We want to bid for a framework contract with grid operators and rescue services. They need a folding industrial quadcopter with a gimbal camera and a hand controller, for inspecting pylons and searching for people. Plan on 400 a year. The tender scores every figure we can prove, and it wants crews to be able to replace worn or broken parts themselves for years.

In the air it has to stay up 39 minutes without payload, on an average draw of 900 W. The crews already own chargers for 44.4 V packs, so stay with that voltage. It also has to lift 1.4 kg of extra equipment. Their equipment plates have four M3 screws on a 64 by 48 mm pattern and go under the belly, with the camera still in place. The aircraft with its battery must stay under 10 kg. Next to steel towers and live lines a compass can't be trusted, so it must know its heading without one. The camera has to hold a steady picture, pan round without end, look straight down, and look 45 degrees up when facing ahead, for the undersides of crossarms.

On the ground it rides on a vehicle shelf, 650 mm wide with 500 mm of height, antennas still on. One person in gloves folds it and changes the battery without tools. They'll fly in steady rain and land on rock and tarmac, so reckon with 3 g at touchdown, fully loaded, and not always level.

# The design

## What 39 minutes and 3 g ask for

- **Energy:** 900 W × 0.65 h = 585 Wh. A 44.4 V, 17 Ah pack holds 755 Wh, so a flight uses 78 %.
- **Mass:** I budget 9.2 kg for the aircraft, 2.95 kg of it battery. With payload it takes off at 10.6 kg, or 104 N.
- **Thrust:** I design each rotor for a 64 N peak. Four give 256 N, 2.5 times the loaded weight.
- **Landing:** 10.6 kg × 9.81 × 3 ÷ 2 = 156 N per skid. I use 160 N.

## Rotors below, antennas above

Heading without a compass comes from two satellite antennas, and a long baseline helps. They stand on the front pods, 700 mm apart, with open sky above because the propellers hang under the arms.

| Choice | Taken | Alternative | Why it loses |
|---|---|---|---|
| Rotor side | Under the arms | Above the arms | The propeller takes the antenna's place; on the 174 mm fuselage the baseline shrinks to a quarter |
| Propeller | 533 mm | 457 mm | At the 10 kg limit, ideal hover power is 766 W of the 865 W left after electronics. That asks for 89 % overall efficiency; 533 mm asks for 76 % |
| Packing | Arms fold on upright pins | Arms unplug | Power, data and antenna connections would be broken at every trip |
| Camera | Under the nose | Under the belly | It takes the payload's place |

At the budgeted 9.2 kg, ideal power is 580 W, which asks for 67 % efficiency. The motors stand 566 mm apart fore and aft, which leaves nearly 40 mm between propeller tips, since the pods lean apart.

## A fold that carries thrust

At the front fold, 64 N × 261 mm = 16.7 N m. A 6 mm pin shouldn't carry that alone, so fork and tongue overlap as half cones. A hand-turned sleeve on an M27 × 1.5 thread wedges them together. After ten turns it runs off its thread and stays captive on the tube.

Disc springs press the knuckle with about 1040 N. With a friction coefficient of 0.15 and a mean radius of 4.7 mm, the knuckle's face against the fork alone holds a folded arm with 0.7 N m.

Rear arms fold first, through 146°, and lie at the flanks. Front arms fold 98° and lie outside them. The front motor axes then stand 257 mm from the centreline. Over the leaning 72 mm pods, the width is 589 mm.

## Where the arm and leg loads go

- **Inner arm tube**, aluminium, 22 × 1.5 mm: 64 N × 311 mm ÷ 464 mm³ = 43 MPa at the root block, against a yield near 275 MPa.
- **Root block:** it sits between two decks. A 12 mm peg on each face passes the moment into them as about 760 N in their planes.
- **Outer arm tube**, phenolic laminate, 25 × 1 mm: 64 N × 189 mm ÷ 435 mm³ = 28 MPa, against roughly 100 MPa. With a modulus near 8 GPa the motor rises about 3 mm at peak thrust. Aluminium would be far stiffer and add about 60 g in all. I take the lighter tube and keep aluminium as the fallback.
- **Leg**, aluminium, the same tube section: 160 N × 96 mm ÷ 435 mm³ = 35 MPa in a level landing. Inside the belly, a post ties each leg socket to the lower deck.
- **Tilted landing:** one skid's end may take the whole 312 N. That makes 312 N × 141 mm ÷ 270 mm³ = 163 MPa in the skid tube, and about 134 MPa in the leg, which is twisted and bent sideways and lengthwise at once. Laminate stops at roughly 100, so both tubes are aluminium 6061-T6, with a yield near 275. That costs about 100 g.
- **Leg post:** the same landing bends it lengthwise with 312 N × 164 mm = 51 N m. A 4 mm web would yield at 16 N m. The 9 mm web yields at 288 mm³ × 275 MPa = 79 N m, and with the sideways bending added it sees about 230 MPa.

## Torque on each axis

| Axis | Needs | Has |
|---|---|---|
| Rotor, hover | 0.54 N m (216 W × 85 % ÷ 342 rad/s); about 0.62 loaded | 0.8 N m rated, 1.7 peak |
| Gimbal pitch, roll | 0.015 N m (0.3 kg, 5 mm off balance) | 0.08 N m |
| Gimbal yaw | 0.05 N m (0.4 kg, 25 mm off axis, 30° tilt) | 0.08 N m |

Rotors are direct-drive outrunners on two 688 bearings, 12.5 mm apart. Thrust presses the bell against the lower bearing. Each pod leans 3° about its arm, which adds yaw authority.

The gimbal uses hollow direct-drive motors, and a slip ring makes its pan endless. It hangs on four silicone dampers; two posts catch it if they let go.

## A battery changed in gloves

The pack slides out of the tail on two guides. A bar across an 80 × 78 mm finger pocket pulls it, and a thumb latch holds it. Its blind-mate plug floats on rubber and enters 14 mm. Peak current is 111 A, and the plug is rated for 120 A.

## Materials and processes at 400 a year

| Pieces | Material | Process | What it asks of the shape |
|---|---|---|---|
| Fuselage shells, blades, skid tees | PA6-GF30 | Injection moulding | Shells: 2 mm walls, 1° draft, one pull. Blades: 0.65 mm trailing edge |
| Hood, cover, tail cap, camera ball | PC-ABS | Injection moulding | Screw wells along the pull |
| Decks | Phenolic laminate | Routing | Flat outlines |
| Outer arms | Phenolic laminate | Sawn tube | Square cuts, a few holes |
| Inner arms, legs, skids | Aluminium 6061-T6 | Sawn tube | Square cuts, a few holes, a slot in each leg's top |
| Root blocks, forks, pods, leg sockets | Aluminium 6061-T6 | Milling | Inner corners with a cutter's radius |
| Motor bells, sleeves, gimbal coupling | Aluminium 6061-T6 | Turning | Round bodies, holes added after |
| Battery guides and tray, spiders, yoke | Aluminium 5052-H32 | Laser and bend | One sheet thickness each |
| Hinge pins, motor shafts | Stainless 420 | Turning, hardening, grinding | Ground seats |
| Skid caps | EPDM | Rubber moulding | Stretch over the tube |

The arm fittings run to 1,600 a year, which milling covers without casting tools. The shells carry bosses, laps and screw wells that repay a mould.

Bought in: motor stators and magnet rings, bearings, battery, autopilot, radio, satellite receiver, cameras, gimbal motors and the hand controller.

## Wires through a folding arm

Each arm carries two 16 AWG supply wires, a CAN pair and a thin coax. They run through 19 mm ways and an 11 mm throat in the tongue, with slack at the fold. Loops in the pod let the motor come down far enough to be unplugged. Two 8 AWG leads join the battery plug to the power board.

## Keeping rain out

The shells lap at their seam. A gutter under the joint between hood and cover arches over the autopilot and sheds to both flanks. The louvres have a water-repellent mesh, and the belly has drains. The power board and speed controllers need varnish, with their sockets masked; the model doesn't call for it yet.

## Building and repairing it

1. Fit leg posts, leg sockets, battery plug and guides to the lower shell.
2. Add the lower deck with its root blocks, then the power board.
3. Pin the arms and clamp on the pods.
4. Add the upper deck with avionics, pull the arms' wires through, then fit motors and legs.
5. Hang the gimbal; close the roof; fit propellers and battery.

On site, a wing screw frees a leg. A ring and one plug pair free the gimbal, four hub screws a propeller, and four screws and its plugs a motor.

## Check against the brief

| Target | Verdict |
|---|---|
| 39 min at 900 W | To be tested; the energy is there, but hover needs 67 % overall efficiency. With motors at 85 %, that asks 79 % of the propeller, more than folding blades usually reach: unless a thrust stand shows it, blades or mass must change |
| 44.4 V | Met: 12 cells × 3.7 V; ask the crews whether their chargers' plugs fit |
| 1.4 kg payload, M3 on 64 × 48 mm | Met by calculation: 0.62 N m against 0.8 rated; the camera pans 26 mm clear of the front screws |
| Under 10 kg | Not shown: 9.2 kg is a budget, 8 % below the limit; the parts' masses have to be added up, then the aircraft weighed |
| Heading without compass | 700 mm baseline; accuracy to be tested |
| Camera | Travel met: endless pan, past straight down, 80° up. Steadiness to be tested |
| Shelf 650 × 500 mm | Met: 589 wide, 427 high with antennas |
| No tools, gloves | Folding and battery need none; gloves to be tested |
| Steady rain | To be tested |
| 3 g landing | Level: met, 80 N × 141 mm ÷ 270 mm³ = 42 MPa in the skid against 275. Tilted: missed. Skids, leg posts and the legs' plain tube hold, but the tees don't. The leg pries at them with 46 N m over its 27 mm grip, which puts about 1.3 kN on each of the two upper ears: 1,300 N × 3.3 mm ÷ 27 mm³ = 159 MPa, above the roughly 100 that moist PA6-GF30 bears. The tees' shape and material have to be worked out anew, and the leg sockets must be recalculated for this landing, as must the notch in each leg's top, which takes 23 N m of twist |
| Repair on site | Met for legs, blades, motors and gimbal; arm tubes are bonded and change with their hinge. Years of spares for bought parts have yet to be agreed with their makers |

Weak spots still open:

- The soft outer tubes may resonate as the rotors spin up. Their frequency has to be worked out and kept clear of the hover speed, 54 Hz; aluminium would raise it.
- At 44.4 V the motors' no-load speed is 5,770 rpm and peak thrust needs about 5,500, so full thrust belongs to a fresh pack. If a sum for a low pack and full load leaves too little, the motors need a faster winding.
- Blade tips may enter the sides of the wide picture when the camera looks up. If they show at 45°, it needs a narrower lens.

The worst: the motor feeds have no fuses, so a wire chafed at the fold could start a fire. Each motor outlet on the power board needs a fuse; its rating has to be worked out, to carry the 27 A peak without costing a rotor in flight and still blow before the 16 AWG wires overheat.

Open points, not yet in the model that follows; all hold up its release:

- Tees, leg sockets and leg tops that stand a tilted landing
- Fuses in the motor feeds
- Varnish on the power board and speed controllers
- The other weak spots, the propeller's efficiency and the mass

design.py (build123d, millimetres) builds the pieces and their assembly, and ends with product, the parts list, where each made piece names the folder of its shop programs. Its other words: bodies: what moves as one, the first standing still; joins: how the copies of a body hold; joints: a tree, each at 0 in the pose drawn; stops: copies that meet at the end of a range; springs: their two ends; order: each copy with the way it comes from, and how far; show: about six seconds of the product at work; beside: lies by the product; yearly: how many are made in a year; spec: the ratings, loads, sizes and flows of such a product; drives: what moves each axis; tools: tool points with their payload; balances: it walks, flies, swims or balances; harnesses: wires and cables with their ends, holds and runs, cut to length. Part 1 of 4:

FILE: design.py
"""Folding industrial quadcopter with underslung rotors, a three-axis ball gimbal and its hand controller."""

import math
from functools import cache

from build123d import *

# The nose points to -y and the aircraft's left side is +x.

# ---- Layout
ARM_Z = 345  # arm axes, and the seam between the shells
MOTOR_X, MOTOR_Y = 350, 283
FRONT, REAR = -1, 1
SWEEP = {FRONT: 31.5, REAR: 32}
SOCKET_AT = {FRONT: 308, REAR: 281}  # from the motor axis to the mouth of the root socket
FOLD_AT = {FRONT: 261, REAR: 196}  # from the motor axis to the hinge pin
FOLD_RANGE = {FRONT: 98, REAR: 146}  # the rear pod lies at the flank, and the front arm outside it
STOW_SKEW = 10  # the folded blades of one side lean apart by this
CANT = 3  # each pod leans about its arm, for yaw authority
BLADE_HEADINGS = (52, 49, 51, 52)
PEAK_THRUST = 64  # newtons from one rotor
LANDING_LOAD = 160  # newtons on one skid in a landing at 3 g
ARMS = {"front left": (1, FRONT), "front right": (-1, FRONT), "rear left": (1, REAR), "rear right": (-1, REAR)}

# ---- Threads and holes
PITCH = {2: 0.4, 2.5: 0.45, 3: 0.5, 4: 0.7}
CLEAR = {2: 2.4, 2.5: 2.9, 3: 3.4, 4: 4.5}
WELL_D, WELL_HOLE = 6.6, 3.9  # sunk seat of an M3 head, with room for a moulding's scatter
LIMITER_D, LIMITER_FLANGE = 5, 0.5  # takes a structural screw's preload past the nylon
SINK_D = 6.9  # countersink of an ISO 10642 M3 head
LEAD_IN = 0.4

# ---- Fuselage
WALL, DRAFT, SEAM = 2, 1, 0.3
LAP_H = 2  # the lower shell's lip stands behind the upper shell's edge
NOSE_X, NOSE_Y = 35, -138
SIDE_X, SHOULDER_Y = 87, -70
STERN_X, STERN_Y = 76, 157
BELLY_Y, BELLY_Z = -46, 238
CHIN_Z, LEDGE_Z, BROW_Z = 318, 379, 386
SOCKET_W, SOCKET_H, SOCKET_FLARE, SOCKET_RISE = 42, 41, 0.16, 0.11
SOCKET_L = {FRONT: 42, REAR: 34}
PLINTH_X, PLINTH_W, PLINTH_H = -27, 58, 52  # the step round a front socket's foot
BELLY_RIBS, BELLY_RIB_W = (-30, 30), 5
WING_BACK = 22  # the rear wing ends so far short of its socket's mouth
WINDOW_W, WINDOW_H, WINDOW_Z = 46, 40, 349
VENT_YS, VENT_W, VENT_Z = (32, 45, 58), 5, 361
PORT_Y, PORT_D = 47, 13
HATCH_X, HATCH_R = 34, 2  # half the width of the openings under hood and cover, and their corners
HOOD_HATCH, COVER_HATCH = (-112, -36), (-24, STERN_Y - 6)  # between them a gutter lies under the joint of hood and cover
COAMING_H = 3  # keeps the gutter's water out of the hatch under the cover
BAY_X = 62  # half the width of the battery door
CATCH_Z = 366  # edge that the battery latch hooks behind
HOOD_X, HOOD_Y, HOOD_LEAN = 42, -30, 35
SHELF_Z, HOOD_Z = 402, 423
COVER_Z, SPINE_Z = 385, 393
LOUVRE_XS, LOUVRE_YS, LOUVRE_W = (-18, -9, 0, 9, 18), ((-12, 22), (25, 54)), 3.5
DRAIN_D = 3  # the drains in the chin drip clear of the gimbal's coupling
DRAINS = [(s * x, y, z) for s in (1, -1) for x, y, z in ((23, -131, CHIN_Z), (74, -36, BELLY_Z), (74, 140, BELLY_Z))]
PAYLOAD_POINTS, PAYLOAD_Z = [(x, y) for x in (-32, 32) for y in (-24, 24)], BELLY_Z - 6  # M3 inserts under the belly
PAYLOAD_PIN = (0, 24)
BUTTON_Y, BUTTON_D = 111, 16
DISPLAY_Y, DISPLAY_W, DISPLAY_L = 142, 28, 16
TAIL_X, TAIL_Y, TAIL_SEAT_Y = 53, 198, 187
COVER_SCREWS = [(s * x, y) for s in (1, -1) for x, y in ((75, -48), (84, 112))]
LEDGE_SCREWS = [(78, -3), (-78, -3)]
HOOD_SCREWS = [(s * x, y) for s in (1, -1) for x, y in ((56, -70), (22, -127))]
GRIP_W, GRIP_H, GRIP_DEPTH, GRIP_Z = 80, 78, 24, 310  # finger pocket in the tail cap
HANDLE_L, HANDLE_H, HANDLE_T = 102, 16, 5  # the bar across it
TRAY_SCREWS = [(s * 45, z) for z in (256, GRIP_Z) for s in (1, -1)]  # x, z

# ---- Battery latch; its pin lies above the barb's line of pull, so the load holds it shut
LATCH_W, LATCH_T, LATCH_BARB, LATCH_SWING = 16, 4, 3.5, 10
LATCH_Y, LATCH_Z, LATCH_PIN = 179, CATCH_Z + 4, 3
LATCH_SOLE = CATCH_Z - 1.5 - LATCH_T
KEEPER_W, KEEPER_Y, KEEPER_HEEL, KEEPER_FOOT, KEEPER_T = 24, 163, 192, 353.5, 3
KEEPER_FLOOR = LATCH_Z - (LATCH_Z - LATCH_SOLE + (LATCH_Y - KEEPER_Y) * math.sin(math.radians(LATCH_SWING))) / math.cos(math.radians(LATCH_SWING))
LATCH_SCREWS = [(-18.5, LATCH_Z - 1), (18.5, LATCH_Z - 1)]  # x, z
SPRING_D, SPRING_WIRE, SPRING_FREE, SPRING_L, SPRING_Y, SPRING_Z = 5, 0.6, 18, 12, 167.5, 355
SPRING_POCKET, SPRING_ROOM = 5.5, 8

# ---- Frame inside the shells
DECK_T, UPPER_DECK_T = 2, 3
BLOCK_L, BLOCK_W, BLOCK_H, BLOCK_BACK = 42, 36, 26, 3
BLOCK_SCREWS = {"outer": -7.5, "inner": -40.5}  # from the socket's mouth
BLOCK_SCREW_Y = 14.5
PEG_X, PEG_D, PEG_H = -24, 12, 1.8  # a peg on each face of a root block hands the arm's moment to the decks
LOWER_DECK_Z = ARM_Z - BLOCK_H / 2 - DECK_T
UPPER_DECK_Z = ARM_Z + BLOCK_H / 2
AVIONICS_Z = UPPER_DECK_Z + UPPER_DECK_T
FLOOR_Z = BELLY_Z + WALL
SHEET_T = 2
GUIDE_X, GUIDE_LIP_X, BULKHEAD_YS = 59, 42, (-26, 126)
FLARE_L, FLARE = 16, 5  # the guides open toward the door
RAIL_X, TAPE_W, TAPE_T = 49, 12, 0.4
BULKHEAD_SCREWS = [(s * RAIL_X, y) for s in (1, -1) for y in (-12, 50, 112)]
STANDOFF_L = 10
BOARD_T = 1.6
POWER_BOARD_W, POWER_BOARD_Y = 84, -3
POWER_BOARD_Z = LOWER_DECK_Z + DECK_T + STANDOFF_L
POWER_BOARD_HOLES = [(x, y) for x in (-37, 37) for y in (-20, 20)]
MOUNT_SCREWS = [(x, y) for y in (-100, -74) for x in (-18, 18)]
CABLE_PORT_Y, CABLE_PORT_D = -87, 14
TRAY_T, TRAY_X, TRAY_Z, TRAY_BEND = 1.2, 58.5, 242.5, 1.5
PACK_W, PACK_L, PACK_H, PACK_Y = 114, 203, 76, -34  # cells of 111 x 200 x 73 in their case
PACK_END = PACK_Y + PACK_L
BUFFERS, BUFFER_D, BUFFER_L = [(-42, 280), (42, 280)], 12, 10  # x, z; they press the pack back against its latch
PLUG_Y, PLUG_H, BOBBIN_D, BOBBIN_H = -38.5, 28, 6, 6
PLUG_NOSE_W, PLUG_NOSE_H, PLUG_NOSE_L, PLUG_NOSE_Z = 32, 12, 14, 261
PLUG_SCREWS = [(-14, PLUG_Y), (14, PLUG_Y)]
PLUG_X, PLUG_BACK, PLUG_FLANGE_X, PLUG_FLANGE_T = 19, -3.4, 23, 2.5
PLUG_FLOAT, PLUG_END_PLAY = 1, 0.3
HOOK_T, HOOK_H, HOOK_DRAFT = 1.9, 28, 0.6  # two hooked ribs hold the plug by its flange while the pack is pulled off
RECEIVER_Y, AUTOPILOT_Y, RADIO_Y = -82, -18, 48
MODULE_W, RECEIVER_H, AUTOPILOT_H, RADIO_H, SOCKET_Z, PAD_T = 44, 13, 15, 16, 7, 3
AUTOPILOT_PLAY = 3  # the autopilot floats on its foam, so the gutter arches clear of it
ARCH_X, ARCH_Z = MODULE_W / 2 + AUTOPILOT_PLAY, AVIONICS_Z + PAD_T + AUTOPILOT_H + AUTOPILOT_PLAY + WALL
ARCH_PLAY = 0.5  # between the arch and the cover's front wall
# place along the deck, height of the underside, and sockets as side, place and ways
MODULES = {
    "Satellite receiver": (RECEIVER_Y, AVIONICS_Z, {"CAN": (1, 10, 4)}),
    "Autopilot": (AUTOPILOT_Y, AVIONICS_Z + PAD_T, {"receiver": (1, -21, 4), "power": (1, -6, 6), "CAN": (1, 8, 4), "telemetry": (1, 21, 4), "range finder": (-1, -21, 4)}),
    "Radio": (RADIO_Y, AVIONICS_Z, {"camera": (-1, -20, 6), "gimbal": (-1, -6, 4), "power": (-1, 7, 2), "telemetry": (1, -17, 4), "fan": (1, 10, 2)}),
}
FAN_HOLES, COAX_HOLE, CAMERA_LEAD_Z = [(-12, -12), (12, 12)], (33, -86), 353
CAMERA_PIVOT_Y, BRACKET_Y = -130.5, -113

# ---- Arms; a hinge's x runs outward from its pin's station, and its y toward the pin
INNER_D, INNER_WALL = 22, 1.5
TUBE_D, TUBE_WALL = 25, 1
GLUE = 0.1  # play of a bonded seat
PIN_Y, PIN_D, PIN_HEAD, KNUCKLE_R = 18, 6, 9, 6.5
BUSH_D, BUSH_L, BUSH_FLANGE, BUSH_FLANGE_T = 8, 7, 12, 1
DISC_D, DISC_BORE, DISC_T, DISC_FREE, DISC_FITTED = 12, 4.2, 0.6, 1, 0.7
FORK_D, FORK_H, FORK_L, FORK_GAP = 29, 30, 34, 20
FORK_SEAT = -10  # the inner tube ends here
FORK_WALL_X = -7.5  # the tongue's heel stops on this face
FORK_SCREWS = (-28, -16)
WIRE_WAY = 19
THROAT_D, THROAT_END, SPIGOT_BORE = 11, 31, 17  # the wires' way through the tongue
HEEL_X, HEEL_Y = 8.5, 4  # the tongue's knuckle ends here, and its heel meets the fork so far beyond the pin
CONE_X, LIP_X, CONE_D = 11, 25, 27.2  # the split cone that the sleeve wedges shut
CONE_FLAT = 13.3  # both halves are relieved beside the split, so that the sleeve presses them together
BRAKE_X, BRAKE_BORE = LIP_X + 2.8, 24.8  # an O-ring in the thread's relief keeps the sleeve from shaking loose
THREAD_D, THREAD_PITCH, THREAD_END = 27, 1.5, 46
SPIGOT_END = 72
KEY_X, KEY_D, KEY_L = 58, 3, 4  # a flush pin, bonded in with the tube, clocks it on the tongue
CANT_SCREW_X, KEY_HOLE = -48, 3.1  # a screw from the pod into the tube sets the cant
SLEEVE_D, SLEEVE_L, SLEEVE_TURNS = 35, 37, 11
COLLAR_D, COLLAR_X = 28, -79
COLLAR_SCREWS, COLLAR_SCREW_Z = (-74.5, -66.5), -18
SLIT = 1.5

# ---- Pods; x runs outward along the arm from the motor axis
POD_D, POD_H, POD_ROOF = 72, 36, 3
NECK_X, NECK_W, CLAMP_L, CLAMP_W = -53, 36, 8, 43
CLAMP_D, CLAMP_END = 30, -39  # takes a 30 mm tube
CLAMP_SCREW_Y, CLAMP_SEAT_Z = 18, 13
POD_SCREW_R, POD_SCREW_Z = 31, 13.5
LENS_W, LENS_TOP, LENS_FOOT, LENS_SEAT = 14, 17.5, -13.5, 35.2
SMA_D, SMA_HOLE = 6.35, 6.5  # SMA bulkhead, 1/4-36
BASE_D, BASE_Z = 70, -21.5
MOTOR_D, STATOR_D, STATOR_H, STATOR_BORE, STATOR_Z = 67.7, 62, 10, 22, -25
RING_Z, BELL_RIM_Z, BELL_Z = -22.5, -39.5, -43.5
BELL_SPIGOT = 3.8  # bonded into the magnet ring, up to the magnets
SHAFT_D, BEARING_D, BEARING_W = 8, 16, 5  # 688 bearings
BEARING_ZS = (-24, -36.5)
BEARING_SEAT = BEARING_D + 0.02  # room for retaining compound
WAVE_FREE, WAVE_FITTED, WAVE_DRAWN = 2.1, 1, 1.3  # the three-turn wave washer that preloads both bearings
LIGHT_W, LIGHT_L, LIGHT_T, LIGHT_Z, LENS_RIM = 9.6, 24, 1, 2, 1.5  # the upright board behind the lens
ESC_D, ESC_Z, ESC_SCREW_R = 62, -14, 20
GAP_PAD_T = 3.5  # squeezed to 3 under the speed controller
PHASE_Y = 22  # the motor's leads pass the base here
HUB_D, HUB_T, HUB_GAP, HUB_PLATE_T, HUB_SCREW_R = 24, 4, 5.4, 3, 8.5
HUB_BORE = 11.1  # pilots on the shaft's head
BLADE_PIVOT, BLADE_EYE, BLADE_ROOT_T, BLADE_PIN = 22, 18, 4.4, 5
PLATE_EYE = BLADE_PIN + 0.1  # the hub alone places the pivot screws
BLADE_Z = BELL_Z - HUB_T - HUB_GAP / 2
HUB_PLATE_Z = BELL_Z - HUB_T - HUB_GAP - HUB_PLATE_T
BLADE_FOLD = 180 - math.degrees(math.asin((HUB_D + BLADE_EYE) / 2 / BLADE_PIVOT))
# From the pivot: station, leading edge, trailing edge, pitch angle, thickness, thickness of the trailing edge, droop.
# The trailing edge is as thin as the mould fills
BLADE_ROWS = [
    (6, 8, -8, 0, 4, 2.8, 0),
    (20, 8.4, -8.4, 2, 4, 2.6, 0),
    (32, 11, -13, 12, 4, 1.4, 0.4),
    (46, 14, -22, 20, 3.8, 0.8, 0.9),
    (64, 15, -27, 21, 3.6, 0.65, 1),
    (92, 14.5, -25.5, 18, 3.2, 0.65, 1),
    (130, 12.5, -22, 14.5, 2.7, 0.65, 1),
    (170, 9.5, -18.5, 12, 2.2, 0.65, 1),
    (205, 6.5, -16, 10.5, 1.8, 0.65, 1),
    (227, 4.5, -15, 9.5, 1.6, 0.65, 1.3),
    (238, 0.5, -16, 9, 1.4, 0.65, 3),
    (244, -8, -19, 9, 1.2, 0.65, 5.5),
]
AEROFOIL = [(0, 0.12, 0), (0, 0.9, 0), (0.25, 1.4, 1.3), (0.6, 0.95, 1.5)]  # control points from the round nose on, as shares of chord, half thickness and camber

# ---- Landing gear
SKID_X, SKID_Z, SKID_D, SKID_L = 182, 13.5, 20, 328
LEG_Y, SPLAY = 9, 27
LEG_SPAN = (BELLY_Z - SKID_Z) / math.cos(math.radians(SPLAY))  # from the skid's axis to the belly
LEG_TOP_X = SKID_X - LEG_SPAN * math.sin(math.radians(SPLAY))
LEG_SOCKET_D, LEG_SOCKET_L, LEG_DEPTH, LEG_LUG = 31, 40, 24, 18
LEG_SCREWS = [(x, y) for x in (-2, 6) for y in (-10.7, 10.7)]  # from the middle of the socket's top face; their heads clear the post's web
LEG_KEY_D, LEG_KEY_Z, LEG_NOTCH = 4, -19.5, 6  # a cross pin in the socket takes a notch in the tube
POST_X, POST_TOE, POST_W, POST_FOOT, POST_WEB, POST_HEAD = 61.2, 82.5, 30, 6, 9, 10
POST_KNEE, POST_NECK = FLOOR_Z + 26, LOWER_DECK_Z - 14  # the web slopes between these
POST_SCREWS = [(s * (POST_X + POST_HEAD / 2), LEG_Y) for s in (1, -1)]
LEG_CLAMP, WING_SPACER = (20, -31), 9  # x and z of the wing screw on the socket
SAW_D, SAW_AT = 50, (32, -31)  # the slit's round end
TEE_L, TEE_H, TEE_WALL, TEE_EAR, LEG_FOOT = 23, 38, 2.5, 4.5, 11
TEE_SCREWS = [(s * x, z) for s in (1, -1) for x, z in ((18.3, 32), (18.3, 8))]
TEE_PEG_D, TEE_PEG_Z, NUT_POCKET = 5, 24, 1.6
CAP_L, CAP_END = 32, 3

# ---- Gimbal mount and gimbal
YAW_Y = -119
MOUNT_T, PILLAR_L, PILLAR_PITCH = 3, 25, 62
SPIDER_T, SPIDER_ARM_W = 2.5, 8
UPPER_SPIDER_Z = CHIN_Z - MOUNT_T - PILLAR_L - SPIDER_T
LOWER_SPIDER_Z = 270.5
DAMPER_R, DAMPER_Z, DAMPER_H, DAMPER_LEAN, DAMPER_NECK = 85, 260, 16, 35, 8
COUPLING_D, COUPLING_Z, COUPLING_SCREW_R = 42, 262.5, 16  # M42 x 1
O_RING_BORE, O_RING_CORD = 40, 1.5  # seals the coupling and keeps its ring from shaking loose
DOWEL_R, DOWEL_HOLE, DOWEL_ANGLES = 16.5, 2.2, (90, 250)  # the gimbal couples one way round only
STOP_POST_D, STOP_POST_L, CATCH_X, CATCH_HOLE = 5, 22, 32.5, 10
ROLL_RANGE, PITCH_RANGE, OVERRUN = (-85, 85), (-157, 80), 3  # the hard stops lie beyond the controller's range
ROLL_POSTS = [(-17.7, -13.9), (17.7, -13.9)]  # x, z; they meet the yaw arm's stem
PITCH_STOP_R, PITCH_STOP_D, PITCH_SLOT = 11.5, 2, 2.8
YAW_D, YAW_WEB_Z, YAW_WEB_T, YAW_LEAD_D = 38, 254, 2, 5
SERVO_D, SERVO_L, SERVO_BORE, SERVO_SCREW_R = 35, 18, 7, 10
YAW_ARM_Z, YAW_ARM_T, YAW_ARM_W = YAW_WEB_Z - SERVO_L, 6, 24
BALL_Y, BALL_Z, BALL_R, BALL_FACE, BALL_SIDE, BALL_WALL = -144, 183, 43.5, 28.5, 33, 1.8
ROLL_Y = -75  # back of the roll motor
YOKE_T, YOKE_X, YOKE_H, CHEEK_D = 2.5, 34, 26, 47
YOKE_BACK = ROLL_Y - SERVO_L - BALL_Y  # from the ball's centre
YOKE_WIRE_Y, YOKE_LEAD_Y, PIVOT_SEAT = 35, 14, 6.5
PIVOT_FLANGE, IDLER_SCREWS, PIVOT_FLOAT = 1.5, [(0, -6.5), (0, 6.5)], 0.9  # the pivot finds the motor's axis before it is screwed down
BALL_GROOVE_X = 14
COVER_SEAT, BALL_SEAT = 2.9, 2.5  # plastic under the M2 heads
YOKE_COVER_SCREWS = [(0, -17), (0, 17)]  # y, z
CRADLE_Y, CRADLE_T, CRADLE_X, CRADLE_H = 18, 3, -32, 26
IDLER_D = 9  # 684 bearing
IDLER_SEAT = IDLER_D + 0.03  # room for retaining compound
BALL_SCREWS = [(-19, 0), (6, 0)]  # x, z
SEAM_SCREWS = [(x, z) for x in (-20, 20) for z in (-27, 27)]
CAMERA_SCREWS = [(-7, -9), (-7, 9)]  # x, z
WINDOWS = {"Range": (-14, 13.5, 10), "Wide": (12, 13.5, 16), "Zoom": (-12.5, -14, 20), "Thermal": (15, -13, 18)}  # x, z, diameter
FINDER_Y = -147

# ---- Electrics
PACK_VOLTS, POD_AMPS = 44.4, 11
INLET_PITCH, OUTLET_X, CAN_SOCKET_X, SIDE_SOCKET_Y = 14, 32, 18, 8  # on the power board
SUPPLY_SOCKET, SIGNAL_SOCKET, PHASE_PITCH = (-15.5, -2.5), (-24, 1), 6  # on the speed controller
GIMBAL_AMPS = 0.5  # the camera, and each gimbal motor at its rated torque

# ---- Hand controller
REMOTE_AT, REMOTE_TURN, REMOTE_LEAN = (-155, -848, 12), 65, 26

CUT = Mode.SUBTRACT
UP, DOWN = (0, 0, 1), (0, 0, -1)
FLIP = Rot(180, 0, 0)


# ---- Sketches and features that many pieces share


def tan(degrees):
    return math.tan(math.radians(degrees))


def polar(r, count, start=45):
    return [(r * math.cos(a := math.radians(start + 360 * k / count)), r * math.sin(a)) for k in range(count)]


def level(z):
    return Plane.XY.offset(z)


def station(y):
    """The plane across the aircraft at y; its sketches are drawn in x and z."""
    return Plane.XZ.offset(-y)


def side_plane(x):
    """The plane at x; its sketches are drawn in y and z."""
    return Plane.YZ.offset(x)


def both_sides(half):
    return [*half, *[(-x, *rest) for x, *rest in reversed(half)]]


def oblong(u0, u1, v0, v1, r=0):
    return [(u0, v0, r), (u1, v0, r), (u1, v1, r), (u0, v1, r)]


def inset(points, by):
    """An anticlockwise outline with every edge moved inward."""
    out = []
    for a, b, c in zip([points[-1], *points], points, [*points[1:], points[0]]):
        m, n = (Vector(p[1] - q[1], q[0] - p[0]).normalized() for p, q in ((a, b), (b, c)))
        shift = (m + n) * (by / (1 + m.dot(n)))
        out.append((b[0] + shift.X, b[1] + shift.Y, *b[2:]))
    return out


def outline(points, plane=Plane.XY):
    """A sketch through corners (u, v) or (u, v, radius)."""
    if sum(a[0] * b[1] - a[1] * b[0] for a, b in zip(points, [*points[1:], points[0]])) < 0:
        points = points[::-1]
    with BuildSketch(plane) as sketch:
        Polygon(*[p[:2] for p in points], align=None)
        for u, v, r in (p for p in points if len(p) > 2 and p[2]):
            fillet(sketch.vertices().sort_by_distance((u, v, 0))[0], r)
    return sketch.sketch


def bent(path, t, plane, r=None):
    """Section of bent sheet: path is one face, and the metal lies to its left."""
    r, near, far = r or t, [], []
    for k, p in enumerate(path):
        a, c = path[max(k - 1, 0)], path[min(k + 1, len(path) - 1)]
        m, n = (Vector(u[1] - v[1], v[0] - u[0]).normalized() for u, v in ((a, p) if k else (p, c), (p, c) if c is not p else (a, p)))
        shift, turn = (m + n) * (t / (1 + m.dot(n))), m.cross(n).Z
        radii = (0, 0) if abs(turn) < 1e-6 else (r + t, r) if turn > 0 else (r, r + t)
        near.append((*p, radii[0]))
        far.append((p[0] + shift.X, p[1] + shift.Y, radii[1]))
    return outline(near + far[::-1], plane)


def drafted(points, z0, z1, lean=DRAFT, mode=Mode.ADD, on=level):
    """Extrudes an outline from z0 to z1 with its sides leaning in."""
    loft([outline(points, on(z0)), outline(inset(points, abs(z1 - z0) * tan(lean)), on(z1))], ruled=True, mode=mode)


def turned(profile, mode=Mode.ADD, axis=Axis.Z):
    """Revolves corners (radius, length along the axis)."""
    if axis == Axis.Z:
        revolve(outline(profile, Plane.XZ), axis, mode=mode)
    else:
        revolve(outline([(p[1], p[0], *p[2:]) for p in profile], Plane.XZ), axis, mode=mode)


def boss(d, at, along, length, mode=Mode.ADD, lean=0):
    """A round boss from a point; with lean it narrows on its way."""
    with Locations(Plane(at, z_dir=along)):
        if lean:
            Cone(d / 2, d / 2 - length * tan(lean), length, align=(Align.CENTER, Align.CENTER, Align.MIN), mode=mode)
        else:
            Cylinder(d / 2, length, align=(Align.CENTER, Align.CENTER, Align.MIN), mode=mode)


def hole(d, at, along, depth, lean=0):
    boss(d, at, along, depth, CUT, lean)


def seat(d, at, along, depth):
    """A bore with a lead-in chamfer."""
    hole(d, at, along, depth)
    hole(d + 2 * LEAD_IN, at, along, LEAD_IN, 45)


def tapped(m, at, along, depth):
    """A blind thread, with three pitches of the tap drill's hole under it."""
    hole(m, at, along, depth)
    core, floor = m - PITCH[m], depth + 3 * PITCH[m]
    hole(core, at, along, floor)
    hole(core, Vector(at) + Vector(along) * floor, along, 0.29 * core, 59)


def slab(x0, x1, y0, y1, z0, z1, r=0, mode=Mode.ADD):
    extrude(outline(oblong(x0, x1, y0, y1, r), level(z0)), z1 - z0, mode=mode)


def root(end, along, across):
    """A point by a left socket: along its arm from the mouth, and across it toward the middle of the fuselage."""
    a, back = math.radians(SWEEP[end]), SOCKET_AT[end] - along
    return (MOTOR_X - back * math.cos(a) + across * math.sin(a), end * (MOTOR_Y - back * math.sin(a) - across * math.cos(a)))


def at_side(a, b):
    """Where the line through two points meets the fuselage's side."""
    return (SIDE_X, a[1] + (b[1] - a[1]) * (SIDE_X - a[0]) / (b[0] - a[0]))


def block_screws(row):
    return [(side * x, y) for side, end in ARMS.values() for x, y in (root(end, BLOCK_SCREWS[row], s * BLOCK_SCREW_Y) for s in (1, -1))]


# ---- Fuselage

WING_TIP = root(REAR, -WING_BACK, SOCKET_W / 2 + WING_BACK * SOCKET_FLARE)
WING_ROOT = at_side(root(REAR, 0, SOCKET_W / 2), WING_TIP)
WAIST = both_sides([(NOSE_X, NOSE_Y), (SIDE_X, SHOULDER_Y), WING_ROOT, WING_TIP, (STERN_X, STERN_Y)])
BELLY = both_sides([(SIDE_X, BELLY_Y), at_side(WING_TIP, (STERN_X, STERN_Y)), (STERN_X, STERN_Y)])
BROW = both_sides([(NOSE_X, NOSE_Y), (SIDE_X, SHOULDER_Y), (HOOD_X, HOOD_Y)])
LEG_HOLES = [(s * (LEG_TOP_X + x), LEG_Y + y) for s in (1, -1) for x, y in LEG_SCREWS]


@cache
def hull(way, wall=0):
    """The fuselage above (1) or below (-1) the seam; with a wall, the room inside it."""
    with BuildPart() as body:
        for plan, z in ((WAIST, LEDGE_Z), (BROW, BROW_Z)) if way > 0 else ((WAIST, CHIN_Z), (BELLY, BELLY_Z)):
            drafted(inset(plan, wall), ARM_Z, z - way * wall)
        for side, end in ARMS.values():
            add(socket(way, wall, SOCKET_L[end]).moved(arm_frame(side, end) * Pos(-SOCKET_AT[end], 0, 0)))
        for side in (1, -1):
            corners = [root(FRONT, along, across) for along, across, _ in inset(oblong(-SOCKET_L[FRONT], PLINTH_X, -PLINTH_W / 2, PLINTH_W / 2), wall)]
            drafted([(side * x, y) for x, y in corners][::side], ARM_Z, ARM_Z + way * (PLINTH_H / 2 - wall))
    return body.part


@cache
def socket(way, wall, length):
    half, wide = SOCKET_W / 2, SOCKET_W / 2 + length * SOCKET_FLARE
    low, high = SOCKET_H / 2 - wall, SOCKET_H / 2 - wall + length * SOCKET_RISE
    with BuildPart() as body:
        drafted(inset([(0, -half), (0, half), (-length, wide), (-length, -wide)], wall), 0, way * SOCKET_H)
        roof = [(0, 0), (0, way * (low - 1.4)), (-1.4, way * (low + 1.4 * SOCKET_RISE)), (-length, way * high), (-length, 0)]
        extrude(outline(roof, Plane.XZ), SOCKET_W, both=True, mode=Mode.INTERSECT)
    return body.part


def arm_frame(side, end):
    """On the motor axis at arm height, x outward along the arm."""
    return Pos(side * MOTOR_X, end * MOTOR_Y, ARM_Z) * Rot(0, 0, end * (SWEEP[end] if side > 0 else 180 - SWEEP[end]))


def seam_openings():
    """Cuts what both shells share: the camera window, the tube holes and the two service ports."""
    half, top, bottom = WINDOW_W / 2, WINDOW_Z + WINDOW_H / 2, WINDOW_Z - WINDOW_H / 2
    extrude(outline(both_sides([(half, bottom, 7), (half + 0.6, ARM_Z), (half, top, 7)]), station(NOSE_Y)), 2 * WALL, both=True, mode=CUT)
    for side, end in ARMS.values():
        mouth = Plane(arm_frame(side, end) * Pos(1 - SOCKET_AT[end], 0, 0))
        hole(INNER_D + 0.6, mouth.origin, -mouth.x_dir, 2 * WALL)
    for side in (1, -1):
        hole(PORT_D, (side * (SIDE_X + 1), PORT_Y, ARM_Z), (-side, 0, 0), 2 * WALL)


def seam_band(outer, inner):
    """The strip of the seam between two depths under the skin."""
    near, far = (hull(-1, depth).faces().sort_by(Axis.Z)[-1] for depth in (outer, inner))
    return Face(near.outer_wire(), [far.outer_wire()])


def screw_well(x, y, z, way, depth, d=WELL_HOLE):
    """A sunk screw seat at z that opens toward way."""
    hole(WELL_D, (x, y, z), (0, 0, way), depth, -DRAFT)
    hole(d, (x, y, z), (0, 0, -way), WALL)


def socket_bosses(way):
    """Takes the bosses that bear on the decks out of a shell's room."""
    for side, end in ARMS.values():
        for s in (1, -1):
            corners = [root(end, along, s * across) for along, across in ((-12.5, 9.5), (0, 9.5), (0, 26), (-12.5, 26))]
            plan = [(side * x, y) for x, y in corners][:: -side * end * s]
            drafted(plan, AVIONICS_Z if way > 0 else LOWER_DECK_Z, ARM_Z + way * SOCKET_H / 2, -DRAFT, CUT)


def arch(y0, y1, lift=0, play=0, mode=Mode.ADD):
    """The gutter's rise over the autopilot, between two stations; it sheds rain to both sides"""
    rows = ((HATCH_X - HATCH_R, LEDGE_Z, 0), (ARCH_X, ARCH_Z + play, (ARCH_Z - LEDGE_Z) * tan(DRAFT)))
    loft([outline(oblong(-x - play, x + play, y0 + lean, y1 - lean), level(z + lift)) for x, z, lean in rows], ruled=True, mode=mode)


def upper_shell_skin():
    front, back = COVER_HATCH
    with BuildPart() as skin:
        add(hull(1))
        arch(HOOD_Y - WALL, front + 1)
        drafted(oblong(-HATCH_X - WALL, HATCH_X + WALL, front - WALL, back + WALL, HATCH_R + WALL), LEDGE_Z, LEDGE_Z + COAMING_H)
        arch(front - WALL + COAMING_H * tan(DRAFT), front + 1, COAMING_H)
        for x, y in block_screws("outer"):
            screw_well(x, y, AVIONICS_Z + WALL, 1, 7, LIMITER_D)
        for x, y in LEDGE_SCREWS:
            screw_well(x, y, LEDGE_Z - 5, 1, 6)
        for x, y in COVER_SCREWS:
            hole(4, (x, y, LEDGE_Z), DOWN, 6)  # for heat-set inserts
        for x, y in HOOD_SCREWS:
            hole(CLEAR[2], (x, y, BROW_Z), DOWN, WALL)
        for span in (HOOD_HATCH, COVER_HATCH):
            drafted(oblong(-HATCH_X, HATCH_X, *span, HATCH_R), LEDGE_Z - WALL - 1, ARCH_Z + COAMING_H + 1, -3, CUT)
        for side in (1, -1):
            for y in VENT_YS:
                x0, x1 = sorted((side * (SIDE_X - 3.5), side * (SIDE_X + 2)))
                drafted(oblong(x0, x1, y - VENT_W / 2 + 0.5, y + VENT_W / 2 - 0.5), VENT_Z, LEDGE_Z + 1, -3, CUT)
    return skin.part


def make_upper_shell():
    with BuildPart() as room:
        add(hull(1, WALL))
        arch(HOOD_HATCH[1], COVER_HATCH[0] + 1, -WALL)
        socket_bosses(1)
        for x, y in LEDGE_SCREWS:
            hole(WELL_D + 3.6, (x, y, LEDGE_Z - 5 - WALL), UP, 6, -DRAFT)
        for x, y in COVER_SCREWS:
            hole(8, (x, y, LEDGE_Z - 6), UP, 5, -DRAFT)
    with BuildPart() as shell:
        add(upper_shell_skin())
        add(room.part, mode=CUT)
        extrude(seam_band(WALL / 2, WALL + 1), LAP_H + 0.2, UP, mode=CUT)
        seam_openings()
        notch = both_sides([(LATCH_W / 2 + 3, ARM_Z), (LATCH_W / 2 + 2, CATCH_Z)])
        extrude(outline(notch, station(STERN_Y)), 2 * WALL, both=True, mode=CUT)
    return shell.part


def lower_shell_skin():
    with BuildPart() as skin:
        add(hull(-1))
        for x in BELLY_RIBS:
            drafted(oblong(x - BELLY_RIB_W / 2 - 1, x + BELLY_RIB_W / 2 + 1, BELLY_Y - 0.7, BELLY_Y + 5), CHIN_Z, BELLY_Z)
        for x, y in PAYLOAD_POINTS:
            boss(8, (x, y, BELLY_Z), DOWN, BELLY_Z - PAYLOAD_Z, lean=DRAFT)
            hole(4, (x, y, PAYLOAD_Z), UP, BELLY_Z - PAYLOAD_Z)
        boss(5.5, (*PAYLOAD_PIN, BELLY_Z), DOWN, BELLY_Z - PAYLOAD_Z, lean=DRAFT)
        for at in DRAINS:
            hole(DRAIN_D, at, UP, WALL)
        for x, y in block_screws("outer"):
            screw_well(x, y, LOWER_DECK_Z - WALL, -1, 7, LIMITER_D)
        for points, d, z in ((MOUNT_SCREWS, CLEAR[3], CHIN_Z), ([(0, CABLE_PORT_Y)], CABLE_PORT_D, CHIN_Z), (PLUG_SCREWS, CLEAR[3], BELLY_Z), (LEG_HOLES, CLEAR[4], BELLY_Z)):
            for x, y in points:
                hole(d, (x, y, z), UP, WALL)
    return skin.part


def plug_hook():
    """Plan of a rib that reaches from the belly's front wall round the battery plug's flange."""
    tip, web, lip = PLUG_X + PLUG_FLOAT, PLUG_FLANGE_X + PLUG_FLOAT, PLUG_Y + PLUG_BACK + PLUG_FLANGE_T + PLUG_END_PLAY
    return [(web, BELLY_Y), (web + HOOK_T, BELLY_Y), (web + HOOK_T, lip + HOOK_T), (tip, lip + HOOK_T), (tip, lip), (web, lip)]


def make_lower_shell():
    with BuildPart() as room:
        add(hull(-1, WALL))
        socket_bosses(-1)
        crest = BULKHEAD_YS[1] + 0.6
        ramp = [(crest, FLOOR_Z), (crest, TRAY_Z - 0.1), (crest + 5, TRAY_Z - 0.1), (STERN_Y - 8, FLOOR_Z)]
        for side in (1, -1):
            for x in (RAIL_X - 4, RAIL_X + 4):  # ramps from the door's sill up to the guides
                extrude(outline(ramp, side_plane(side * x)), 0.8, both=True, mode=CUT)
            x = side * (GUIDE_X + SHEET_T + 1.1)  # a rib backs each guide's foot
            drafted(oblong(x - 0.8, x + 0.8, LEG_Y + POST_W, BULKHEAD_YS[1]), FLOOR_Z, FLOOR_Z + 7, mode=CUT)
            drafted([(side * x, y) for x, y in plug_hook()][::side], FLOOR_Z, FLOOR_Z + HOOK_H, HOOK_DRAFT, CUT)
    with BuildPart() as shell:
        add(lower_shell_skin())
        add(room.part, mode=CUT)
        extrude(seam_band(WALL / 2 + 0.1, WALL), LAP_H, UP)
        seam_openings()
        door = both_sides([(BAY_X, FLOOR_Z), (BAY_X + 4, ARM_Z + LAP_H)])
        extrude(outline(door, station(STERN_Y)), 3 * WALL, both=True, mode=CUT)
    return shell.part


def hood_body(wall=0):
    taper = (BROW_Z - ARM_Z) * tan(DRAFT)
    base = inset(BROW, taper + wall / math.cos(math.radians(HOOD_LEAN)))
    steps = [(SIDE_X, BROW_Z), (SIDE_X, SHELF_Z - wall), (43 - 0.6 * wall, SHELF_Z - wall), (33 - 0.6 * wall, HOOD_Z - wall)]
    with BuildPart() as body:
        drafted(base, BROW_Z, HOOD_Z - wall, HOOD_LEAN)
        extrude(outline(both_sides(steps), station(0)), -NOSE_Y, mode=Mode.INTERSECT)
        nape = [outline(oblong(wall - x, x - wall, -60, y - wall), level(z)) for x, y, z in ((37.6, HOOD_Y - taper, BROW_Z), (32, HOOD_Y - 1.3, SHELF_Z - wall))]
        loft(nape, ruled=True)
    return body.part


def hood_skin():
    brow = Plane((0, NOSE_Y + (BROW_Z - ARM_Z) * tan(DRAFT), BROW_Z), x_dir=(1, 0, 0), z_dir=(0, -1, tan(HOOD_LEAN)))
    with BuildPart() as skin:
        add(hood_body())
        drafted(both_sides([(8, -97), (14, -89), (14, -60)]), HOOD_Z, HOOD_Z + 1.6, 20)
        drafted(both_sides([(17, 10), (13, 38)]), 0, -0.8, 60, CUT, brow.offset)
    return skin.part


def make_hood():
    with BuildPart() as room:
        add(hood_body(WALL))
        for x, y in HOOD_SCREWS:
            hole(4.4, (x, y, BROW_Z), UP, 20, -0.5)
    with BuildPart() as hood:
        add(hood_skin())
        add(room.part, mode=CUT)
        for x, y in HOOD_SCREWS:
            hole(1.85, (x, y, BROW_Z), UP, 9, 0.6)
    return hood.part


def cover_body(wall=0):
    plan = both_sides([(HOOD_X + 0.4, HOOD_Y - 0.6), (SIDE_X, SHOULDER_Y - 0.3), (SIDE_X, -44), (59, -11), (48, 57), WING_ROOT, WING_TIP, (STERN_X, STERN_Y)])
    front, back = HOOD_Y + 1.2 + wall, STERN_Y - 1.8 - wall
    with BuildPart() as body:
        drafted(inset(plan, 0.6 + wall), LEDGE_Z, COVER_Z - wall, 10)
        for foot, crest, z in (([(38, front), (27, 88 - wall)], [(32, front + 0.3), (25, 66 - wall / 2)], SHELF_Z), ([(26, 50), (26, back)], [(22, 51), (22, back - 0.2)], SPINE_Z)):
            rows = [outline(both_sides([(x - wall, y) for x, y in half]), level(height - wall)) for half, height in ((foot, COVER_Z), (crest, z))]
            loft(rows, ruled=True)
    return body.part


def top_cover_skin():
    with BuildPart() as skin:
        add(cover_body())
        for x, y in COVER_SCREWS:
            screw_well(x, y, LEDGE_Z + WALL, 1, 5)
        for x in LOUVRE_XS:  # louvres over the radio's fan
            for span in LOUVRE_YS:
                drafted(oblong(x - LOUVRE_W / 2, x + LOUVRE_W / 2, *span), SHELF_Z - WALL - 0.5, SHELF_Z + 1, -3, CUT)
        for side in (1, -1):  # sunk panels on the wings
            drafted([(side * x, y) for x, y in ((36, 76), (47, 74), (78, 99), (57, 148), (34, 148))][::side], COVER_Z, COVER_Z - 0.5, 30, CUT)
        hole(BUTTON_D + 0.2, (0, BUTTON_Y, SPINE_Z), DOWN, WALL)
        slab(-DISPLAY_W / 2, DISPLAY_W / 2, DISPLAY_Y - DISPLAY_L / 2, DISPLAY_Y + DISPLAY_L / 2, SPINE_Z - WALL, SPINE_Z, 1, CUT)
    return skin.part


def make_top_cover():
    with BuildPart() as room:
        add(cover_body(WALL))
        for x, y in COVER_SCREWS:
            hole(WELL_D + 3, (x, y, LEDGE_Z), UP, 5, -DRAFT)
    with BuildPart() as cover:
        add(top_cover_skin())
        add(room.part, mode=CUT)
        arch(HOOD_Y - WALL, COVER_HATCH[0], play=ARCH_PLAY, mode=CUT)
    return cover.part


def tail_body(wall=0):
    with BuildPart() as body:
        mouth = both_sides([(STERN_X - 1.5, BELLY_Z), (STERN_X - 0.5, COVER_Z)])
        back = both_sides([(TAIL_X - 1, BELLY_Z + 1.5), (TAIL_X, COVER_Z - 1)])
        loft([outline(inset(mouth, wall), station(STERN_Y + SEAM)), outline(inset(back, wall), station(TAIL_Y - wall))], ruled=True)
        ridge = inset(both_sides([(30, COVER_Z - 8), (22, SPINE_Z)]), wall)
        drafted(ridge, STERN_Y + SEAM, 186 - wall, 2, on=station)
    return body.part


def grip_pocket(wall=0):
    mouth = oblong(-GRIP_W / 2, GRIP_W / 2, GRIP_Z - GRIP_H / 2, GRIP_Z + GRIP_H / 2, 8 + wall)
    drafted(inset(mouth, -wall), TAIL_Y, TAIL_Y - GRIP_DEPTH - wall, mode=CUT, on=station)


def tail_cap_skin():
    with BuildPart() as skin:
        add(tail_body())
        grip_pocket()
    return skin.part


def make_tail_cap():
    seat_y = PACK_END + TRAY_T
    with BuildPart() as room:
        add(tail_body(WALL))
        grip_pocket(WALL)
    with BuildPart() as cap:
        add(tail_cap_skin())
        add(room.part, mode=CUT)
        for x, z in LATCH_SCREWS:
            boss(6, (x, TAIL_SEAT_Y, z), (0, 1, 0), TAIL_Y - TAIL_SEAT_Y - 1, lean=-DRAFT)
            hole(2.3, (x, TAIL_SEAT_Y, z), (0, 1, 0), TAIL_Y - TAIL_SEAT_Y - WALL)
        for x, z in TRAY_SCREWS:
            boss(8.6, (x, seat_y, z), (0, 1, 0), TAIL_Y - seat_y - 1, lean=-0.6)
            hole(CLEAR[4], (x, TAIL_Y, z), (0, -1, 0), TAIL_Y - seat_y, -0.6)
        notch = both_sides([(LATCH_W / 2 + 1, STERN_Y), (LATCH_W / 2 + 0.6, 176)])
        extrude(outline(notch, level(COVER_Z + 2)), 8, mode=CUT)
    return cap.part


def make_handle():
    """Bridges the finger pocket; its two screws go through cap and tray into the pack"""
    with BuildPart() as handle:
        with BuildSketch():
            RectangleRounded(HANDLE_L, HANDLE_H, 6)
            with Locations(*[(x, 0) for x, _ in TRAY_SCREWS[2:]]):
                Circle(CLEAR[4] / 2, mode=CUT)
        extrude(amount=HANDLE_T)
    return handle.part


def make_latch():
    """A rocker with a thumb pad, whose barb hooks behind the upper shell's stern wall"""
    arm, hook, pad, back = LATCH_SOLE + LATCH_T, STERN_Y - WALL - 0.9, SPINE_Z + 0.5, LATCH_Z + 4
    with BuildPart() as latch:
        section = [(KEEPER_HEEL, LATCH_SOLE), (KEEPER_HEEL, arm), (LATCH_Y + 4, back), (175, back, 3.2), (175, pad, 1), (161.5, pad, 1), (161.5, arm, 3.2)]
        section += [(hook, arm, 1.5), (hook, CATCH_Z + LATCH_BARB), (hook - 1, CATCH_Z + LATCH_BARB), (hook - 11, arm - 0.8), (hook - 11, LATCH_SOLE, 1)]
        extrude(outline(section, Plane.YZ), LATCH_W / 2, both=True)
        hole(LATCH_PIN + 0.1, (-LATCH_W / 2, LATCH_Y, LATCH_Z), (1, 0, 0), LATCH_W)
        hole(SPRING_ROOM, (0, SPRING_Y, LATCH_SOLE), UP, SPRING_Z + SPRING_L - LATCH_SOLE)
    return latch.part


def make_latch_keeper():
    """Carries the latch's pin and spring; its heel stops the latch shut and its floor stops it open"""
    half, gap, top, wing = KEEPER_W / 2, LATCH_W / 2 + 0.2, LATCH_Z + 4, TAIL_SEAT_Y - KEEPER_T
    with BuildPart() as keeper:
        plan = both_sides([(half, KEEPER_Y, 2), (half, wing, 3.2), (22.5, wing), (22.5, TAIL_SEAT_Y), (half, TAIL_SEAT_Y, 3.2), (half, KEEPER_HEEL)])
        extrude(outline(plan, level(KEEPER_FOOT)), top - KEEPER_FOOT)
        slab(-half, half, KEEPER_Y, LATCH_Y - 4, KEEPER_FLOOR, top, mode=CUT)
        slab(-gap, gap, KEEPER_Y, KEEPER_HEEL, LATCH_SOLE, top, mode=CUT)
        slab(-gap, gap, KEEPER_Y, KEEPER_HEEL - 4, KEEPER_FLOOR, top, 3.2, CUT)
        hole(SPRING_POCKET, (0, SPRING_Y, SPRING_Z), UP, SPRING_L)
        hole(LATCH_PIN, (-KEEPER_W, LATCH_Y, LATCH_Z), (1, 0, 0), 2 * KEEPER_W)
        for x, z in LATCH_SCREWS:
            hole(CLEAR[3], (x, TAIL_SEAT_Y, z), (0, -1, 0), KEEPER_T)
    return keeper.part


def make_tray():
    """Closes round the pack and runs between the bulkheads; its rear flanges are screwed between pack and tail cap"""
    top, lid = LOWER_DECK_Z - SHEET_T - 1, TRAY_Z + PACK_H + 2 * TRAY_T + 0.3
    front, back = PACK_Y + 1, PACK_END + TRAY_T
    with BuildPart() as tray:
        extrude(bent([(0, TRAY_Z), (TRAY_X, TRAY_Z), (TRAY_X, lid - 5)], TRAY_T, station(front), TRAY_BEND), front - PACK_END + 4)
        extrude(bent([(TRAY_X, lid - 8), (TRAY_X, lid), (TRAY_X - 9, lid)], TRAY_T, station(front), TRAY_BEND), -30)
        extrude(outline([(front + 33, lid - 5), (front + 60, top), (PACK_END - 4, top), (PACK_END - 4, lid - 5)], side_plane(TRAY_X)), -TRAY_T)
        extrude(bent([(TRAY_X, PACK_END - 8), (TRAY_X, back), (39, back)], TRAY_T, level(TRAY_Z + 6), TRAY_BEND), PACK_H - 7)
        for y in (PACK_Y + 16, PACK_Y + 106):
            extrude(outline(oblong(y, y + 78, TRAY_Z + 14, lid - 14, 8), Plane.YZ), BAY_X, mode=CUT)
            slab(-38, 38, y, y + 78, TRAY_Z, TRAY_Z + TRAY_T, 8, CUT)
        for x, z in TRAY_SCREWS[::2]:
            hole(CLEAR[4], (x, back, z), (0, -1, 0), TRAY_T)
        mirror(about=Plane.YZ)
    return tray.part


def make_bulkhead():
    """A channel that hangs the battery from the lower deck; turned over, it serves the other side"""
    (y0, y1), outside = BULKHEAD_YS, GUIDE_X + SHEET_T
    with BuildPart() as bulkhead:
        path = [(GUIDE_LIP_X, FLOOR_Z), (outside, FLOOR_Z), (outside, LOWER_DECK_Z), (GUIDE_LIP_X, LOWER_DECK_Z)]
        extrude(bent(path, SHEET_T, station(y1)), y1 - y0)
        mouth = [(outside, y1 - 2), (outside, y1 + 5), (outside + FLARE, y1 + 5 + FLARE_L)]
        extrude(bent(mouth, SHEET_T, level(FLOOR_Z + 7)), LOWER_DECK_Z - FLOOR_Z - 14)
        for y in (y0 + 20, y1 - 70):
            extrude(outline(oblong(y, y + 50, FLOOR_Z + 16, LOWER_DECK_Z - 16, 8), side_plane(GUIDE_X)), SHEET_T, mode=CUT)
        for x, y in BULKHEAD_SCREWS[:3]:
            hole(4.2, (x, y, LOWER_DECK_Z), DOWN, LOWER_DECK_Z - FLOOR_Z)  # for M3 clinch nuts
    return bulkhead.part


def make_leg_post():
    """Stands over a leg socket and hands the leg's moment to deck and belly as forces in their planes"""
    foot, neck, head_x = FLOOR_Z + POST_FOOT, POST_NECK, POST_X + POST_HEAD
    with BuildPart() as post:
        extrude(outline([(POST_X, FLOOR_Z), (POST_TOE, FLOOR_Z), (POST_TOE, POST_KNEE), (head_x, neck), (head_x, LOWER_DECK_Z), (POST_X, LOWER_DECK_Z)], Plane.XZ), POST_W / 2, both=True)
        flank = [(POST_W / 2, FLOOR_Z), (POST_W / 2, foot), (POST_WEB / 2, foot, 2.6), (POST_WEB / 2, LOWER_DECK_Z)]
        extrude(outline(both_sides(flank), Plane.YZ), POST_TOE, mode=Mode.INTERSECT)
        for x, y in LEG_SCREWS:
            hole(CLEAR[4], (LEG_TOP_X + x, y, FLOOR_Z), UP, POST_FOOT)
        tapped(4, (POST_SCREWS[0][0], 0, LOWER_DECK_Z), DOWN, 9)
    return post.part


def deck_plan(flank):
    half, tip, heel = BLOCK_W / 2, -BLOCK_BACK, -BLOCK_BACK - BLOCK_L
    front = [(28, -107, 4), (*root(FRONT, heel + 4, -half), 0), (*root(FRONT, tip, -half), 2), (*root(FRONT, tip, half), 2), (*root(FRONT, heel, half), 4)]
    rear = [(*root(REAR, heel - 2, half), 4), (*root(REAR, tip, half), 2), (*root(REAR, tip, -half), 2), (*root(REAR, heel - 4, -half), 4)]
    return both_sides(front + flank + rear)


PEGS = [(side * x, y) for side, end in ARMS.values() for x, y in [root(end, PEG_X, 0)]]

def make_lower_deck():
    with BuildPart() as deck:
        extrude(outline(deck_plan([(83, -62, 4), (83, 80, 4)])), DECK_T)
        with BuildSketch():
            board = [(x, y + POWER_BOARD_Y) for x, y in POWER_BOARD_HOLES]
            with Locations(*block_screws("outer"), *block_screws("inner"), *BULKHEAD_SCREWS, *MOUNT_SCREWS, *LEDGE_SCREWS, *board):
                Circle(CLEAR[3] / 2)
            with Locations(*PEGS):
                Circle(PEG_D / 2)
            with Locations((0, CABLE_PORT_Y)):
                Circle(CABLE_PORT_D / 2 + 1)
            with Locations((0, PLUG_Y)):
                SlotOverall(42, 13)
            with Locations((0, POWER_BOARD_Y + 2), (0, 92)):
                RectangleRounded(52, 42, 8)
            with Locations((66, 48), (-66, 48)):
                RectangleRounded(16, 44, 6)
            with Locations(*POST_SCREWS):
                Circle(CLEAR[4] / 2)
        extrude(amount=DECK_T, mode=CUT)
    return deck.part


def make_upper_deck():
    with BuildPart() as deck:
        extrude(outline(deck_plan([(27, -54, 12), (27, 66, 12)])), UPPER_DECK_T)
        with BuildSketch():
            with Locations(*block_screws("outer"), *block_screws("inner"), *[(x, y) for x in (-16, 16) for y in (RECEIVER_Y, RADIO_Y)]):
                Circle(CLEAR[3] / 2)
            with Locations((0, 98)):
                RectangleRounded(56, 26, 8)
            with Locations(*both_sides([COAX_HOLE])):
                Circle(5)
            with Locations(*PEGS):
                Circle(PEG_D / 2)
        extrude(amount=UPPER_DECK_T, mode=CUT)
    return deck.part


def make_root_block():
    """Holds an inner tube between the decks; x = 0 is the socket's mouth"""
    tip, heel, half, waist = -BLOCK_BACK, -BLOCK_BACK - BLOCK_L, BLOCK_W / 2, BLOCK_H / 2
    flank = [(tip, half, 2), (tip - 9, half, 1), (tip - 12, waist, 5.5), (heel + 12, waist, 5.5), (heel + 9, half, 1), (heel, half, 2)]
    with BuildPart() as block:
        extrude(outline(flank + [(x, -y, r) for x, y, r in reversed(flank)]), BLOCK_H / 2, both=True)
        boss(PEG_D - 0.15, (PEG_X, 0, -waist - PEG_H), UP, BLOCK_H + 2 * PEG_H)
        seat(INNER_D + GLUE, (tip, 0, 0), (-1, 0, 0), BLOCK_L - 2)
        hole(WIRE_WAY, (heel, 0, 0), (1, 0, 0), 2)
        hole(3, (PEG_X, 0, 0), UP, BLOCK_H)  # for the screw that clocks the tube
        for x in BLOCK_SCREWS.values():
            for y in (-BLOCK_SCREW_Y, BLOCK_SCREW_Y):
                for way in (1, -1):
                    tapped(3, (x, y, way * BLOCK_H / 2), (0, 0, -way), 8.5)
    return block.part


def make_camera_bracket():
    """Carries the pilot's camera and its shroud on two trunnions."""
    foot, back = LOWER_DECK_Z + DECK_T, BRACKET_Y
    with BuildPart() as bracket:
        extrude(bent([(back, 345), (back, foot), (-95, foot)], SHEET_T, Plane.YZ), 23, both=True)
        cheeks = [(-29, CAMERA_PIVOT_Y - 4.5), (-29, back + SHEET_T), (29, back + SHEET_T), (29, CAMERA_PIVOT_Y - 4.5)]
        extrude(bent(cheeks[::-1], SHEET_T, level(foot + 7)), 34)
        hole(CLEAR[2], (-30, CAMERA_PIVOT_Y, WINDOW_Z), (1, 0, 0), 60)
        hole(12, (0, back, CAMERA_LEAD_Z), (0, 1, 0), SHEET_T)
        for x, y in MOUNT_SCREWS[:2]:
            hole(CLEAR[3], (x, y, foot), UP, SHEET_T)
    return bracket.part


def make_camera_shroud():
    """Closes the nose window behind the camera and seats the trunnions' spacers"""
    half, back, front = 26.8, BRACKET_Y - 0.2, NOSE_Y + WALL + 0.8
    room = oblong(-WINDOW_W / 2 - 1, WINDOW_W / 2 + 1, WINDOW_Z - WINDOW_H / 2, WINDOW_Z + WINDOW_H / 2, 6)
    with BuildPart() as shroud:
        slab(-half, half, front, back, WINDOW_Z - WINDOW_H / 2 - 1.5, WINDOW_Z + WINDOW_H / 2 + 1.5)
        chamfer(shroud.edges().filter_by(Axis.Z).group_by(Axis.Y)[-1], 1.5)
        extrude(outline(room, station(back - 1.2)), back - front, mode=CUT)
        hole(5.3, (-half, CAMERA_PIVOT_Y, WINDOW_Z), (1, 0, 0), 2 * half)
        hole(11, (0, back, CAMERA_LEAD_Z), (0, -1, 0), 2)
    return shroud.part


# ---- Arms

INNER_L = {end: SOCKET_AT[end] + BLOCK_BACK + BLOCK_L - 2 - FOLD_AT[end] + FORK_SEAT for end in (FRONT, REAR)}
OUTER_L = {end: FOLD_AT[end] - THREAD_END + CLAMP_END - 1 for end in (FRONT, REAR)}
LEG_L = round(LEG_SPAN - LEG_FOOT - LEG_SOCKET_L + LEG_DEPTH - 0.05, 1)


def make_tube(d, wall, length):
    with BuildPart() as tube:
        with BuildSketch():
            Circle(d / 2)
            Circle(d / 2 - wall, mode=CUT)
        extrude(amount=length)
    return tube.part


def arm_tube_holes(end):
    """Station, way out from the axis, and diameter. The tube turns over with its hinge, so it has the pod's hole for either hand."""
    lean = math.radians(CANT)
    pod = FOLD_AT[end] + CANT_SCREW_X - THREAD_END
    return [(KEY_X - THREAD_END, (0, 1, 0), KEY_D), *[(pod, (s * math.cos(lean), -math.sin(lean), 0), KEY_HOLE) for s in (1, -1)]]


def make_arm_tube(end):
    with BuildPart() as tube:
        add(make_tube(TUBE_D, TUBE_WALL, OUTER_L[end]))
        for z, way, d in arm_tube_holes(end):
            hole(d, (0, 0, z), way, TUBE_D)
    return tube.part


def cone_flats():
    for side in (1, -1):
        slab(KNUCKLE_R, LIP_X + 0.3, -8, 8, *sorted((side * CONE_FLAT, side * FORK_D)), mode=CUT)


def make_fork():
    r, top = FORK_D / 2, FORK_H / 2
    with BuildPart() as lip:
        turned([(0, FORK_WALL_X), (r, FORK_WALL_X), (r, CONE_X), (CONE_D / 2, LIP_X), (0, LIP_X)], axis=Axis.X)
        split(bisect_by=Plane.XZ, keep=Keep.TOP)
        cone_flats()
    with BuildPart() as fork:
        ears = [(-FORK_L, -8), (KNUCKLE_R, -8), (KNUCKLE_R, PIN_Y + KNUCKLE_R, KNUCKLE_R), (FORK_SEAT, PIN_Y + KNUCKLE_R, 3), (-FORK_L, r)]
        extrude(outline(ears), top, both=True)
        shoulders = [(-8, -11.9), (-3.5, -top), (4, -top), (9, -top + 1), (26, -top + 1), (26, top - 1), (9, top - 1), (4, top), (-3.5, top), (-8, 11.9)]
        extrude(outline(shoulders, Plane.YZ), FORK_L, both=True, mode=Mode.INTERSECT)
        boss(FORK_D, (-FORK_L, 0, 0), (1, 0, 0), FORK_L + FORK_WALL_X)
        add(lip.part)
        extrude(outline(oblong(0, 30, -FORK_GAP / 2, FORK_GAP / 2, 3.2), side_plane(FORK_WALL_X)), LIP_X - FORK_WALL_X, mode=CUT)
        for z0, z1 in ((-11, -1.2), (1.2, 11)):  # pockets that leave three ribs
            extrude(outline(oblong(-FORK_L - 8, FORK_SEAT - 0.5, z0, z1, 3.2), station(r)), -12, mode=CUT)
        seat(INNER_D + GLUE, (-FORK_L, 0, 0), (1, 0, 0), FORK_L + FORK_SEAT)
        hole(WIRE_WAY, (FORK_SEAT, 0, 0), (1, 0, 0), LIP_X - FORK_SEAT)
        hole(PIN_D, (0, PIN_Y, top), DOWN, FORK_H)
        hole(PIN_HEAD, (0, PIN_Y, top), DOWN, top)
        for x in FORK_SCREWS:
            hole(3, (x, 0, top), DOWN, FORK_H)
    return fork.part


def inner_tube_holes(end):
    return [PEG_X + BLOCK_BACK + BLOCK_L - 2, *[INNER_L[end] + x - FORK_SEAT for x in FORK_SCREWS]]


def make_inner_tube(end):
    with BuildPart() as tube:
        add(make_tube(INNER_D, INNER_WALL, INNER_L[end]))
        for z in inner_tube_holes(end):
            hole(KEY_HOLE, (-INNER_D, 0, z), (1, 0, 0), 2 * INNER_D)
    return tube.part


SPIGOT_R = TUBE_D / 2 - TUBE_WALL - GLUE / 2
TONGUE_PROFILE = [
    (SPIGOT_R - 0.6, SPIGOT_END), (SPIGOT_R, SPIGOT_END - 1), (SPIGOT_R, THREAD_END), (THREAD_D / 2 - 1, THREAD_END), (THREAD_D / 2, THREAD_END - 1),
    (THREAD_D / 2, LIP_X + 5), (THREAD_D / 2 - 1.1, LIP_X + 5), (THREAD_D / 2 - 1.1, LIP_X + 2), (THREAD_D / 2, LIP_X + 2), (THREAD_D / 2, LIP_X),
    (FORK_D / 2, CONE_X), (FORK_D / 2, HEEL_X),
]
THROAT_FUNNEL = [(THROAT_D / 2, THROAT_END - 4), (SPIGOT_BORE / 2, THROAT_END), (SPIGOT_BORE / 2, SPIGOT_END - 2), (SPIGOT_BORE / 2 + 1, SPIGOT_END)]
LUG_Z = FORK_GAP / 2 - BUSH_FLANGE_T - 0.02
